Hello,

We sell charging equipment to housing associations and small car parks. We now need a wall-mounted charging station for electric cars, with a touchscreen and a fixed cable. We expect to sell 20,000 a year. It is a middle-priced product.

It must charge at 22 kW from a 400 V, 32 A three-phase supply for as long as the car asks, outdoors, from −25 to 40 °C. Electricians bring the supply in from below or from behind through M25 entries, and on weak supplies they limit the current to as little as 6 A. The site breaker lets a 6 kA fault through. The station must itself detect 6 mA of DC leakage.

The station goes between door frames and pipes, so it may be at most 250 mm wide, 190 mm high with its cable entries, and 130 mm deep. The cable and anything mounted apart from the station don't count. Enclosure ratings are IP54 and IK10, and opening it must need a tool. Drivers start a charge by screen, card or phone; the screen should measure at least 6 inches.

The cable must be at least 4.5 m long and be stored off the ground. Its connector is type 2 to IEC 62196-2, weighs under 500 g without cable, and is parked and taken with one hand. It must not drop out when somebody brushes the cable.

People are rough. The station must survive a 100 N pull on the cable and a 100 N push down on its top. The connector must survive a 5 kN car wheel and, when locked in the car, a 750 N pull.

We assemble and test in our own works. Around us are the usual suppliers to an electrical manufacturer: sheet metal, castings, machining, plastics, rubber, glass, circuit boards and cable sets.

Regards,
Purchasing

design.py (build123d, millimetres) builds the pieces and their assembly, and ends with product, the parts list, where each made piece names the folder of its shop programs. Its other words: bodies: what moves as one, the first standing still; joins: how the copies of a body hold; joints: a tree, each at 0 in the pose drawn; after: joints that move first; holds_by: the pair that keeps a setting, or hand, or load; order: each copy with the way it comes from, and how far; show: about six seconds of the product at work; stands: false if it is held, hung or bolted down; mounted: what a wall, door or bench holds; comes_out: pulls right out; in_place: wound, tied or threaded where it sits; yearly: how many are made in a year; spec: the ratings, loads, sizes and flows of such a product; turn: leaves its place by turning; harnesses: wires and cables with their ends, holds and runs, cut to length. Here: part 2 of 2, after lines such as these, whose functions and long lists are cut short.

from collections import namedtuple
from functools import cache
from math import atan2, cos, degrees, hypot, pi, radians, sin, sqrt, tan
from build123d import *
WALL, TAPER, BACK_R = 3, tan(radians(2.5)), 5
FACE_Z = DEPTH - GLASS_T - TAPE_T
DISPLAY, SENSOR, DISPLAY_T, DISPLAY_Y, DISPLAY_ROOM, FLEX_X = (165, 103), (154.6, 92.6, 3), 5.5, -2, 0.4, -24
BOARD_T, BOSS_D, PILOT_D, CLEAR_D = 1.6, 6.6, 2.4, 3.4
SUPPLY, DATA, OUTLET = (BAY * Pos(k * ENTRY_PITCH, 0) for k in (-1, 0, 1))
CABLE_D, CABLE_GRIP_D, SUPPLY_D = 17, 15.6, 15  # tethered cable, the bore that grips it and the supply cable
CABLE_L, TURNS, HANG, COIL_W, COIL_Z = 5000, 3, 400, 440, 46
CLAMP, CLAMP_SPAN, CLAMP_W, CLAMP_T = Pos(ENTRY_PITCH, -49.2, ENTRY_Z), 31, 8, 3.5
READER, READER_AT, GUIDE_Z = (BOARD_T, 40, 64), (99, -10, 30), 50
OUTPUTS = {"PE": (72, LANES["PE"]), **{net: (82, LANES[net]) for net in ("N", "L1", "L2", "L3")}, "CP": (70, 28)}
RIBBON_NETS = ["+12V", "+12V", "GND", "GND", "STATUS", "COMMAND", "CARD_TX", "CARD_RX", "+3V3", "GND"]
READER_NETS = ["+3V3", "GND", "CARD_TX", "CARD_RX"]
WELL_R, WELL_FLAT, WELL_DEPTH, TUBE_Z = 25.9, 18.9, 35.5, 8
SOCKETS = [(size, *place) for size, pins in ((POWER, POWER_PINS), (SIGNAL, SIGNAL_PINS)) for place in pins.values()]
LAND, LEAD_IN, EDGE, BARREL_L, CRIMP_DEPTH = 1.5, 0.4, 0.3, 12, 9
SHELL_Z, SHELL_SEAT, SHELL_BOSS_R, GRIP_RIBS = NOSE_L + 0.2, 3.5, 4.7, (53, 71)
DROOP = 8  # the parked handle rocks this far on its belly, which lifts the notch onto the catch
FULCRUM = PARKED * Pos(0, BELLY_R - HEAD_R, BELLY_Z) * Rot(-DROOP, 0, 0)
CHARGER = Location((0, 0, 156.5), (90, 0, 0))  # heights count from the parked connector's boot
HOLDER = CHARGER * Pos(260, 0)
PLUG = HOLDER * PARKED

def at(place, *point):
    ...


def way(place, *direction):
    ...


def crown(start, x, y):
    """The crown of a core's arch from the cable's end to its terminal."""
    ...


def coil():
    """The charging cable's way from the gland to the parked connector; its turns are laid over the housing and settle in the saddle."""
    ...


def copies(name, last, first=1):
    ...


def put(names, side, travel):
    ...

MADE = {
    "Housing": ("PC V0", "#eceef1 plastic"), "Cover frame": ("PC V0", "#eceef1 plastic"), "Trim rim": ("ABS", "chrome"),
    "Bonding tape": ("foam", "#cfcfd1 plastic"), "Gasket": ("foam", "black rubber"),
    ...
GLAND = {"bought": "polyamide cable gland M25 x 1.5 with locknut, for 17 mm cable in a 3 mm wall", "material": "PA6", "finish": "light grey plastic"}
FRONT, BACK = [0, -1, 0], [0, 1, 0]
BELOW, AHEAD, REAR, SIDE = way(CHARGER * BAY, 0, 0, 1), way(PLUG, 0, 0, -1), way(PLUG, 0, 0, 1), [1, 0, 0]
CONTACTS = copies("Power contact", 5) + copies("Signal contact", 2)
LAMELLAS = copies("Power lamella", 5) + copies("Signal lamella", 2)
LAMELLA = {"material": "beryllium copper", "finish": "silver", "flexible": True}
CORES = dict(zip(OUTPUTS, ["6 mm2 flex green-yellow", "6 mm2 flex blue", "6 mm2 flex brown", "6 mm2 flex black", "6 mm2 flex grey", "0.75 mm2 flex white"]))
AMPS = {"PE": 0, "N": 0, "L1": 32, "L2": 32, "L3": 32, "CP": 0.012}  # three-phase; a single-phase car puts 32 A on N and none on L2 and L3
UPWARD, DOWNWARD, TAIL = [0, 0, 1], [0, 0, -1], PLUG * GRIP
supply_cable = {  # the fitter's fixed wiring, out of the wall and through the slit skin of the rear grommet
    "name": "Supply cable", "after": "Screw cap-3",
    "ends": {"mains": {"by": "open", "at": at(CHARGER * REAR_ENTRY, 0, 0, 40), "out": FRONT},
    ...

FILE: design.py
charging_cable = {  # 5 m of 5 x 6 mm2 and a pilot core, hung in three turns over the saddle
    "name": "Charging cable", "after": "Signal lamella-1",
    "ends": {"station": {"by": "strip", "at": at(CHARGER * CLAMP, 0, 12, 0), "along": DOWNWARD},
             "handle": {"by": "strip", "body": "connector", "at": at(TAIL, 0, 0, 35), "along": way(TAIL, 0, 0, 1)},
             **{f"{net} terminal": {"board": "Power board-1", "ref": f"J{k}", "out": FRONT, "amps": 41, "mm2": 6, "after": "@connector"} for k, net in enumerate(CORES, 6)},
             # each core is crimped in its loose socket's barrel, before the sockets go into the nose
             **{f"{net} contact": {"on": band, "drawn": copy, "by": "bullet", "amps": 2 if net == "CP" else 32, "mm2": 0.75 if net == "CP" else 6, "out": REAR,
                                   "at": at(PLUG, x, y, z + size.length + BARREL_L)} for net, copy, band, (size, x, y, z) in zip(CORES, CONTACTS, LAMELLAS, SOCKETS)}},
    "holds": {"clamp": {"by": "Cable clamp-1", "at": at(CHARGER * CLAMP, 0, 0, 0), "along": DOWNWARD},
              "gland": {"by": "Cable gland-1", "at": at(CHARGER * OUTLET, 0, 0, 20), "along": BELOW},
              "grip": {"by": "Right shell-1", "at": at(TAIL, 0, 0, GRIP_RIBS[1]), "along": way(TAIL, 0, 0, 1)}},
    "runs": [["station", 12, "clamp", 36, "gland", CABLE_L, *coil(), "grip", 36, "handle"],
             *[["station", length, crown(CLAMP * Pos(-7, 17), *OUTPUTS[net]), f"{net} terminal"] for net, length in zip(OUTPUTS, (80, 85, 110, 95, 90, 105))],
             *[["handle", length, f"{net} contact"] for net, length in zip(CORES, (114, 113, 113, 111, 111, 118))]],
    "cables": [{"kind": "6x6 flex cable", "d": CABLE_D, "from": "station", "to": "handle", "cores": [[net, str(k), str(k), core, AMPS[net]] for k, (net, core) in enumerate(CORES.items(), 1)]}],
    "wires": [[net, f"{strip}.{k}", f"{net} {end}.1", core, AMPS[net]] for k, (net, core) in enumerate(CORES.items(), 1) for strip, end in (("station", "terminal"), ("handle", "contact"))],
}
cover_ribbon = {
    "name": "Cover ribbon", "after": "Card reader-1",
    "ends": {"power": {"board": "Power board-1", "ref": "J12", "exit": [-1, 0, 0]}, "cover": {"board": "Interface board-1", "ref": "J1", "exit": [-1, 0, 0]}},
    "runs": [["power", 240, "cover"]],
    "cables": [{"kind": "ribbon 10-way", "from": "power", "to": "cover", "cores": [[net, str(k), str(k), "grey", 0.35] for k, net in enumerate(RIBBON_NETS, 1)]}],
}
display_flex = {
    "name": "Display flex", "after": "Board screw-4",
    "ends": {"board": {"board": "Interface board-1", "ref": "J2", "out": [-1, 0, 0]},
             "display": {"on": "Display-1", "by": "FFC 20", "at": at(CHARGER, FLEX_X, 0, FACE_Z - DISPLAY_T - 1), "out": SIDE, "row": UPWARD}},
    "runs": [["board", 45, "display"]],
    "cables": [{"kind": "FFC 20-way 0.5 pitch", "from": "board", "to": "display", "amps": 0.25}],
}
reader_lead = {
    "name": "Reader lead", "after": "Card reader-1",
    "ends": {"board": {"board": "Power board-1", "ref": "J13"},
             "reader": {"on": "Card reader-1", "by": "JST PH 4", "at": at(CHARGER * Pos(READER_AT), -BOARD_T / 2 - 6, 8, READER[2] - 8), "out": [-1, 0, 0], "row": UPWARD}},
    "runs": [{"via": ["board", 105, "reader"], "cover": "sleeve"}],
    "wires": [[net, f"board.{k}", f"reader.{k}", f"AWG26 {colour}", 0.1] for k, (net, colour) in enumerate(zip(READER_NETS, ["red", "black", "yellow", "white"]), 1)],
}

product = {
    "name": "Wall-mounted 22 kW EV charging station",
    "yearly": 20000,
    "pieces": {
        **{name: {"folder": name.lower().replace(" ", "_"), "material": material, "finish": finish} for name, (material, finish) in MADE.items()},
        "Display": {"bought": "7 inch TFT display 800 x 480 with capacitive touch, SPI controller and LED backlight, 5 V 2.2 W", "material": "glass", "finish": "white plastic", "grams": 190},
        "Front glass": {"bought": "chemically toughened cover glass 215 x 144 x 3, cut to outline, edges ground, border printed behind", "material": "glass", "finish": "clear", "grams": 217},
        "Power lamella": {"bought": "lamella contact band for a 6 mm pin, 12 leaves, silvered, 63 A", **LAMELLA, "grams": 0.3},
        "Signal lamella": {"bought": "lamella contact band for a 3 mm pin, 8 leaves, silvered", **LAMELLA, "grams": 0.06},
        "Card reader": {"bought": "RFID reader module 13.56 MHz, 64 x 40, UART, 3.3 V 0.3 W", "material": "FR4", "finish": "blue plastic", "grams": 10},
        "Coding resistor": {"bought": "resistor 220 ohm 0.5 W, axial", "material": "porcelain", "finish": "blue paint", "grams": 0.3},
        "Cable gland": {**GLAND, "grams": 19, "threads": [{"male": True, "d": 25, "pitch": 1.5, "from": [0, 0, 0], "to": [0, 0, -9]}]},
        "Gland locknut": {**GLAND, "grams": 3, "threads": [{"male": False, "d": 25, "pitch": 1.5, "from": [0, 0, -WALL], "to": [0, 0, -WALL - 6]}]},
        "Wall anchor": {"bought": "nylon wall plug 8 x 40", "material": "PA6", "finish": "grey plastic", "grams": 1.5},
        "Retainer screw": {"bought": "TAPPING 3x8"}, "Cover screw": {"bought": "TAPPING 3x8"}, "Board screw": {"bought": "TAPPING 3x8"},
        "Handle screw": {"bought": "TAPPING 3x12"}, "Clamp screw": {"bought": "TAPPING 3.5x16"},
        "Wall screw": {"bought": "TAPPING 6x50"}, "Holder screw": {"bought": "WOOD 5x40"},
    },
    "bodies": {"station": ["Housing-1"],
               "connector": ["Connector nose-1", *CONTACTS, *LAMELLAS, "Potting-1", "Coding resistor-1", "Left shell-1", "Right shell-1", *copies("Handle screw", 4), "Cable boot-1"]},
    "joins": [["Trim rim-1", "Cover frame-1", "glue"], ["Bonding tape-1", "Cover frame-1", "glue"], ["Front glass-1", "Bonding tape-1", "glue"],
              ["Display-1", "Bonding tape-1", "glue"], ["Light pipe-1", "Cover frame-1", "glue"], ["Display pad-1", "Display retainer-1", "glue"], ["Cover frame-1", "Housing-1", "snap"],
              ["Gasket-1", "Cover frame-1", "glue"], *[[entry, "Housing-1", "snap"] for entry in (*copies("Supply grommet", 2), "Data grommet-1")],
              *[[band, socket, "snap"] for band, socket in zip(LAMELLAS, CONTACTS)], *[[socket, "Connector nose-1", "press"] for socket in CONTACTS],
              *[["Potting-1", potted, "glue"] for potted in ("Connector nose-1", *CONTACTS)],
              *[[cap, "Housing-1", "press"] for cap in copies("Screw cap", 3)],
              ["Coding resistor-1", "Power contact-1", "solder"], ["Coding resistor-1", "Signal contact-2", "solder"]],
    # Lifted off the catch and drawn out, the connector is free in the hand as far as its cable reaches; the catch holds it only when parked
    "joints": [{"name": "take", "type": "turn-slide", "on": "station", "moves": "connector", "at": at(HOLDER * FULCRUM, 0, 0, 0), "axis": way(HOLDER * FULCRUM, 0, 0, 1),
                "about": [-1, 0, 0], "range": {"slide": [0, 110], "turn": [0, DROOP]}, "after": {"take.turn": DROOP}, "comes_out": True,
                "holds_by": ["Plug holder-1", "Connector nose-1"]}],
    "order": [
        put("Housing-1", FRONT, 0), put(["Supply grommet-1", "Data grommet-1"], BELOW, 20), put("Gland locknut-1", FRONT, 110), put("Cable gland-1", BELOW, 25),
        put("Supply grommet-2", BACK, 20), put("Power board-1", FRONT, 110), put(copies("Board screw", 9, 5), FRONT, 110), put("Card reader-1", FRONT, 80),
        # the anchors are in the wall first, and the housing comes to them
        put(copies("Wall anchor", 3), BACK, 10), put(copies("Wall screw", 3), FRONT, 160), put(copies("Screw cap", 3), FRONT, 100),
        put(copies("Wall anchor", 5, 4), FRONT, 50), put("Plug holder-1", FRONT, 20), put(copies("Holder screw", 2), FRONT, 110),
        # connector, cable and clamp are fitted at the works, before the housing goes on the wall
        {"group": "connector", "steps": [
            {"put": CONTACTS}, put(LAMELLAS, AHEAD, 20), put("Coding resistor-1", REAR, 15), put("Connector nose-1", AHEAD, 55), {"put": ["Potting-1"], "in_place": "poured"},
            put("Left shell-1", [-1, 0, 0], 40), put("Cable boot-1", SIDE, 40), put("Right shell-1", SIDE, 40), put(copies("Handle screw", 4), SIDE, 45)]},
        {**put("@connector", way(HOLDER * FULCRUM, 0, 0, 1), 110), "turn": {"at": at(HOLDER * FULCRUM, 0, 0, 0), "axis": [-1, 0, 0], "angle": DROOP}},
        put("Cable clamp-1", FRONT, 90), put(copies("Clamp screw", 2), FRONT, 100),
        {"group": "cover", "steps": [
            {"put": ["Cover frame-1"]}, put("Trim rim-1", FRONT, 10), put("Bonding tape-1", FRONT, 10), put("Front glass-1", FRONT, 10),
            put("Light pipe-1", BACK, 25), put("Display-1", BACK, 25), put("Display pad-1", BACK, 20), put("Display retainer-1", BACK, 20), put(copies("Retainer screw", 4), BACK, 20),
            put("Gasket-1", BACK, 20), put("Interface board-1", BACK, 20), put(copies("Board screw", 4), BACK, 30)]},
        put("@cover", FRONT, 40), put("Cover screw-1", [0, 0, -1], 15),
    ],
    "harnesses": [supply_cable, charging_cable, cover_ribbon, display_flex, reader_lead],
    "show": [{"light": True, "seconds": 1.5}, {"move": {"take.turn": DROOP}, "seconds": 0.5}, {"move": {"take.slide": 110}, "seconds": 1.8},
             {"move": {"take.slide": 0}, "seconds": 1.8}, {"move": {"take.turn": 0}, "seconds": 0.5}],
    "stands": False,
    "mounted": ["Housing-1", "Plug holder-1", *copies("Wall screw", 3), *copies("Holder screw", 2)],  # the wall holds the screws through their anchors
    "spec": {"volts": 400, "amps": 32, "watts": 22000, "hz": 50, "ka": 6, "watts_lost": 18, "ip": 54,  # 6 kA behind the breaker upstream
             "loads": [{"on": copy, "newtons": newtons, "way": DOWNWARD} for copy, newtons in (("Cable clamp-1", 100), ("Plug holder-1", 50), ("Housing-1", 30))],
             "mates": [["Connector nose-1", "type 2 female", at(PLUG, 0, 0, TUBE_Z), AHEAD],
                       *[["Housing-1", "gland hole M25", at(CHARGER * entry, 0, 0, 0), BELOW] for entry in (SUPPLY, DATA, OUTLET)]]},
}
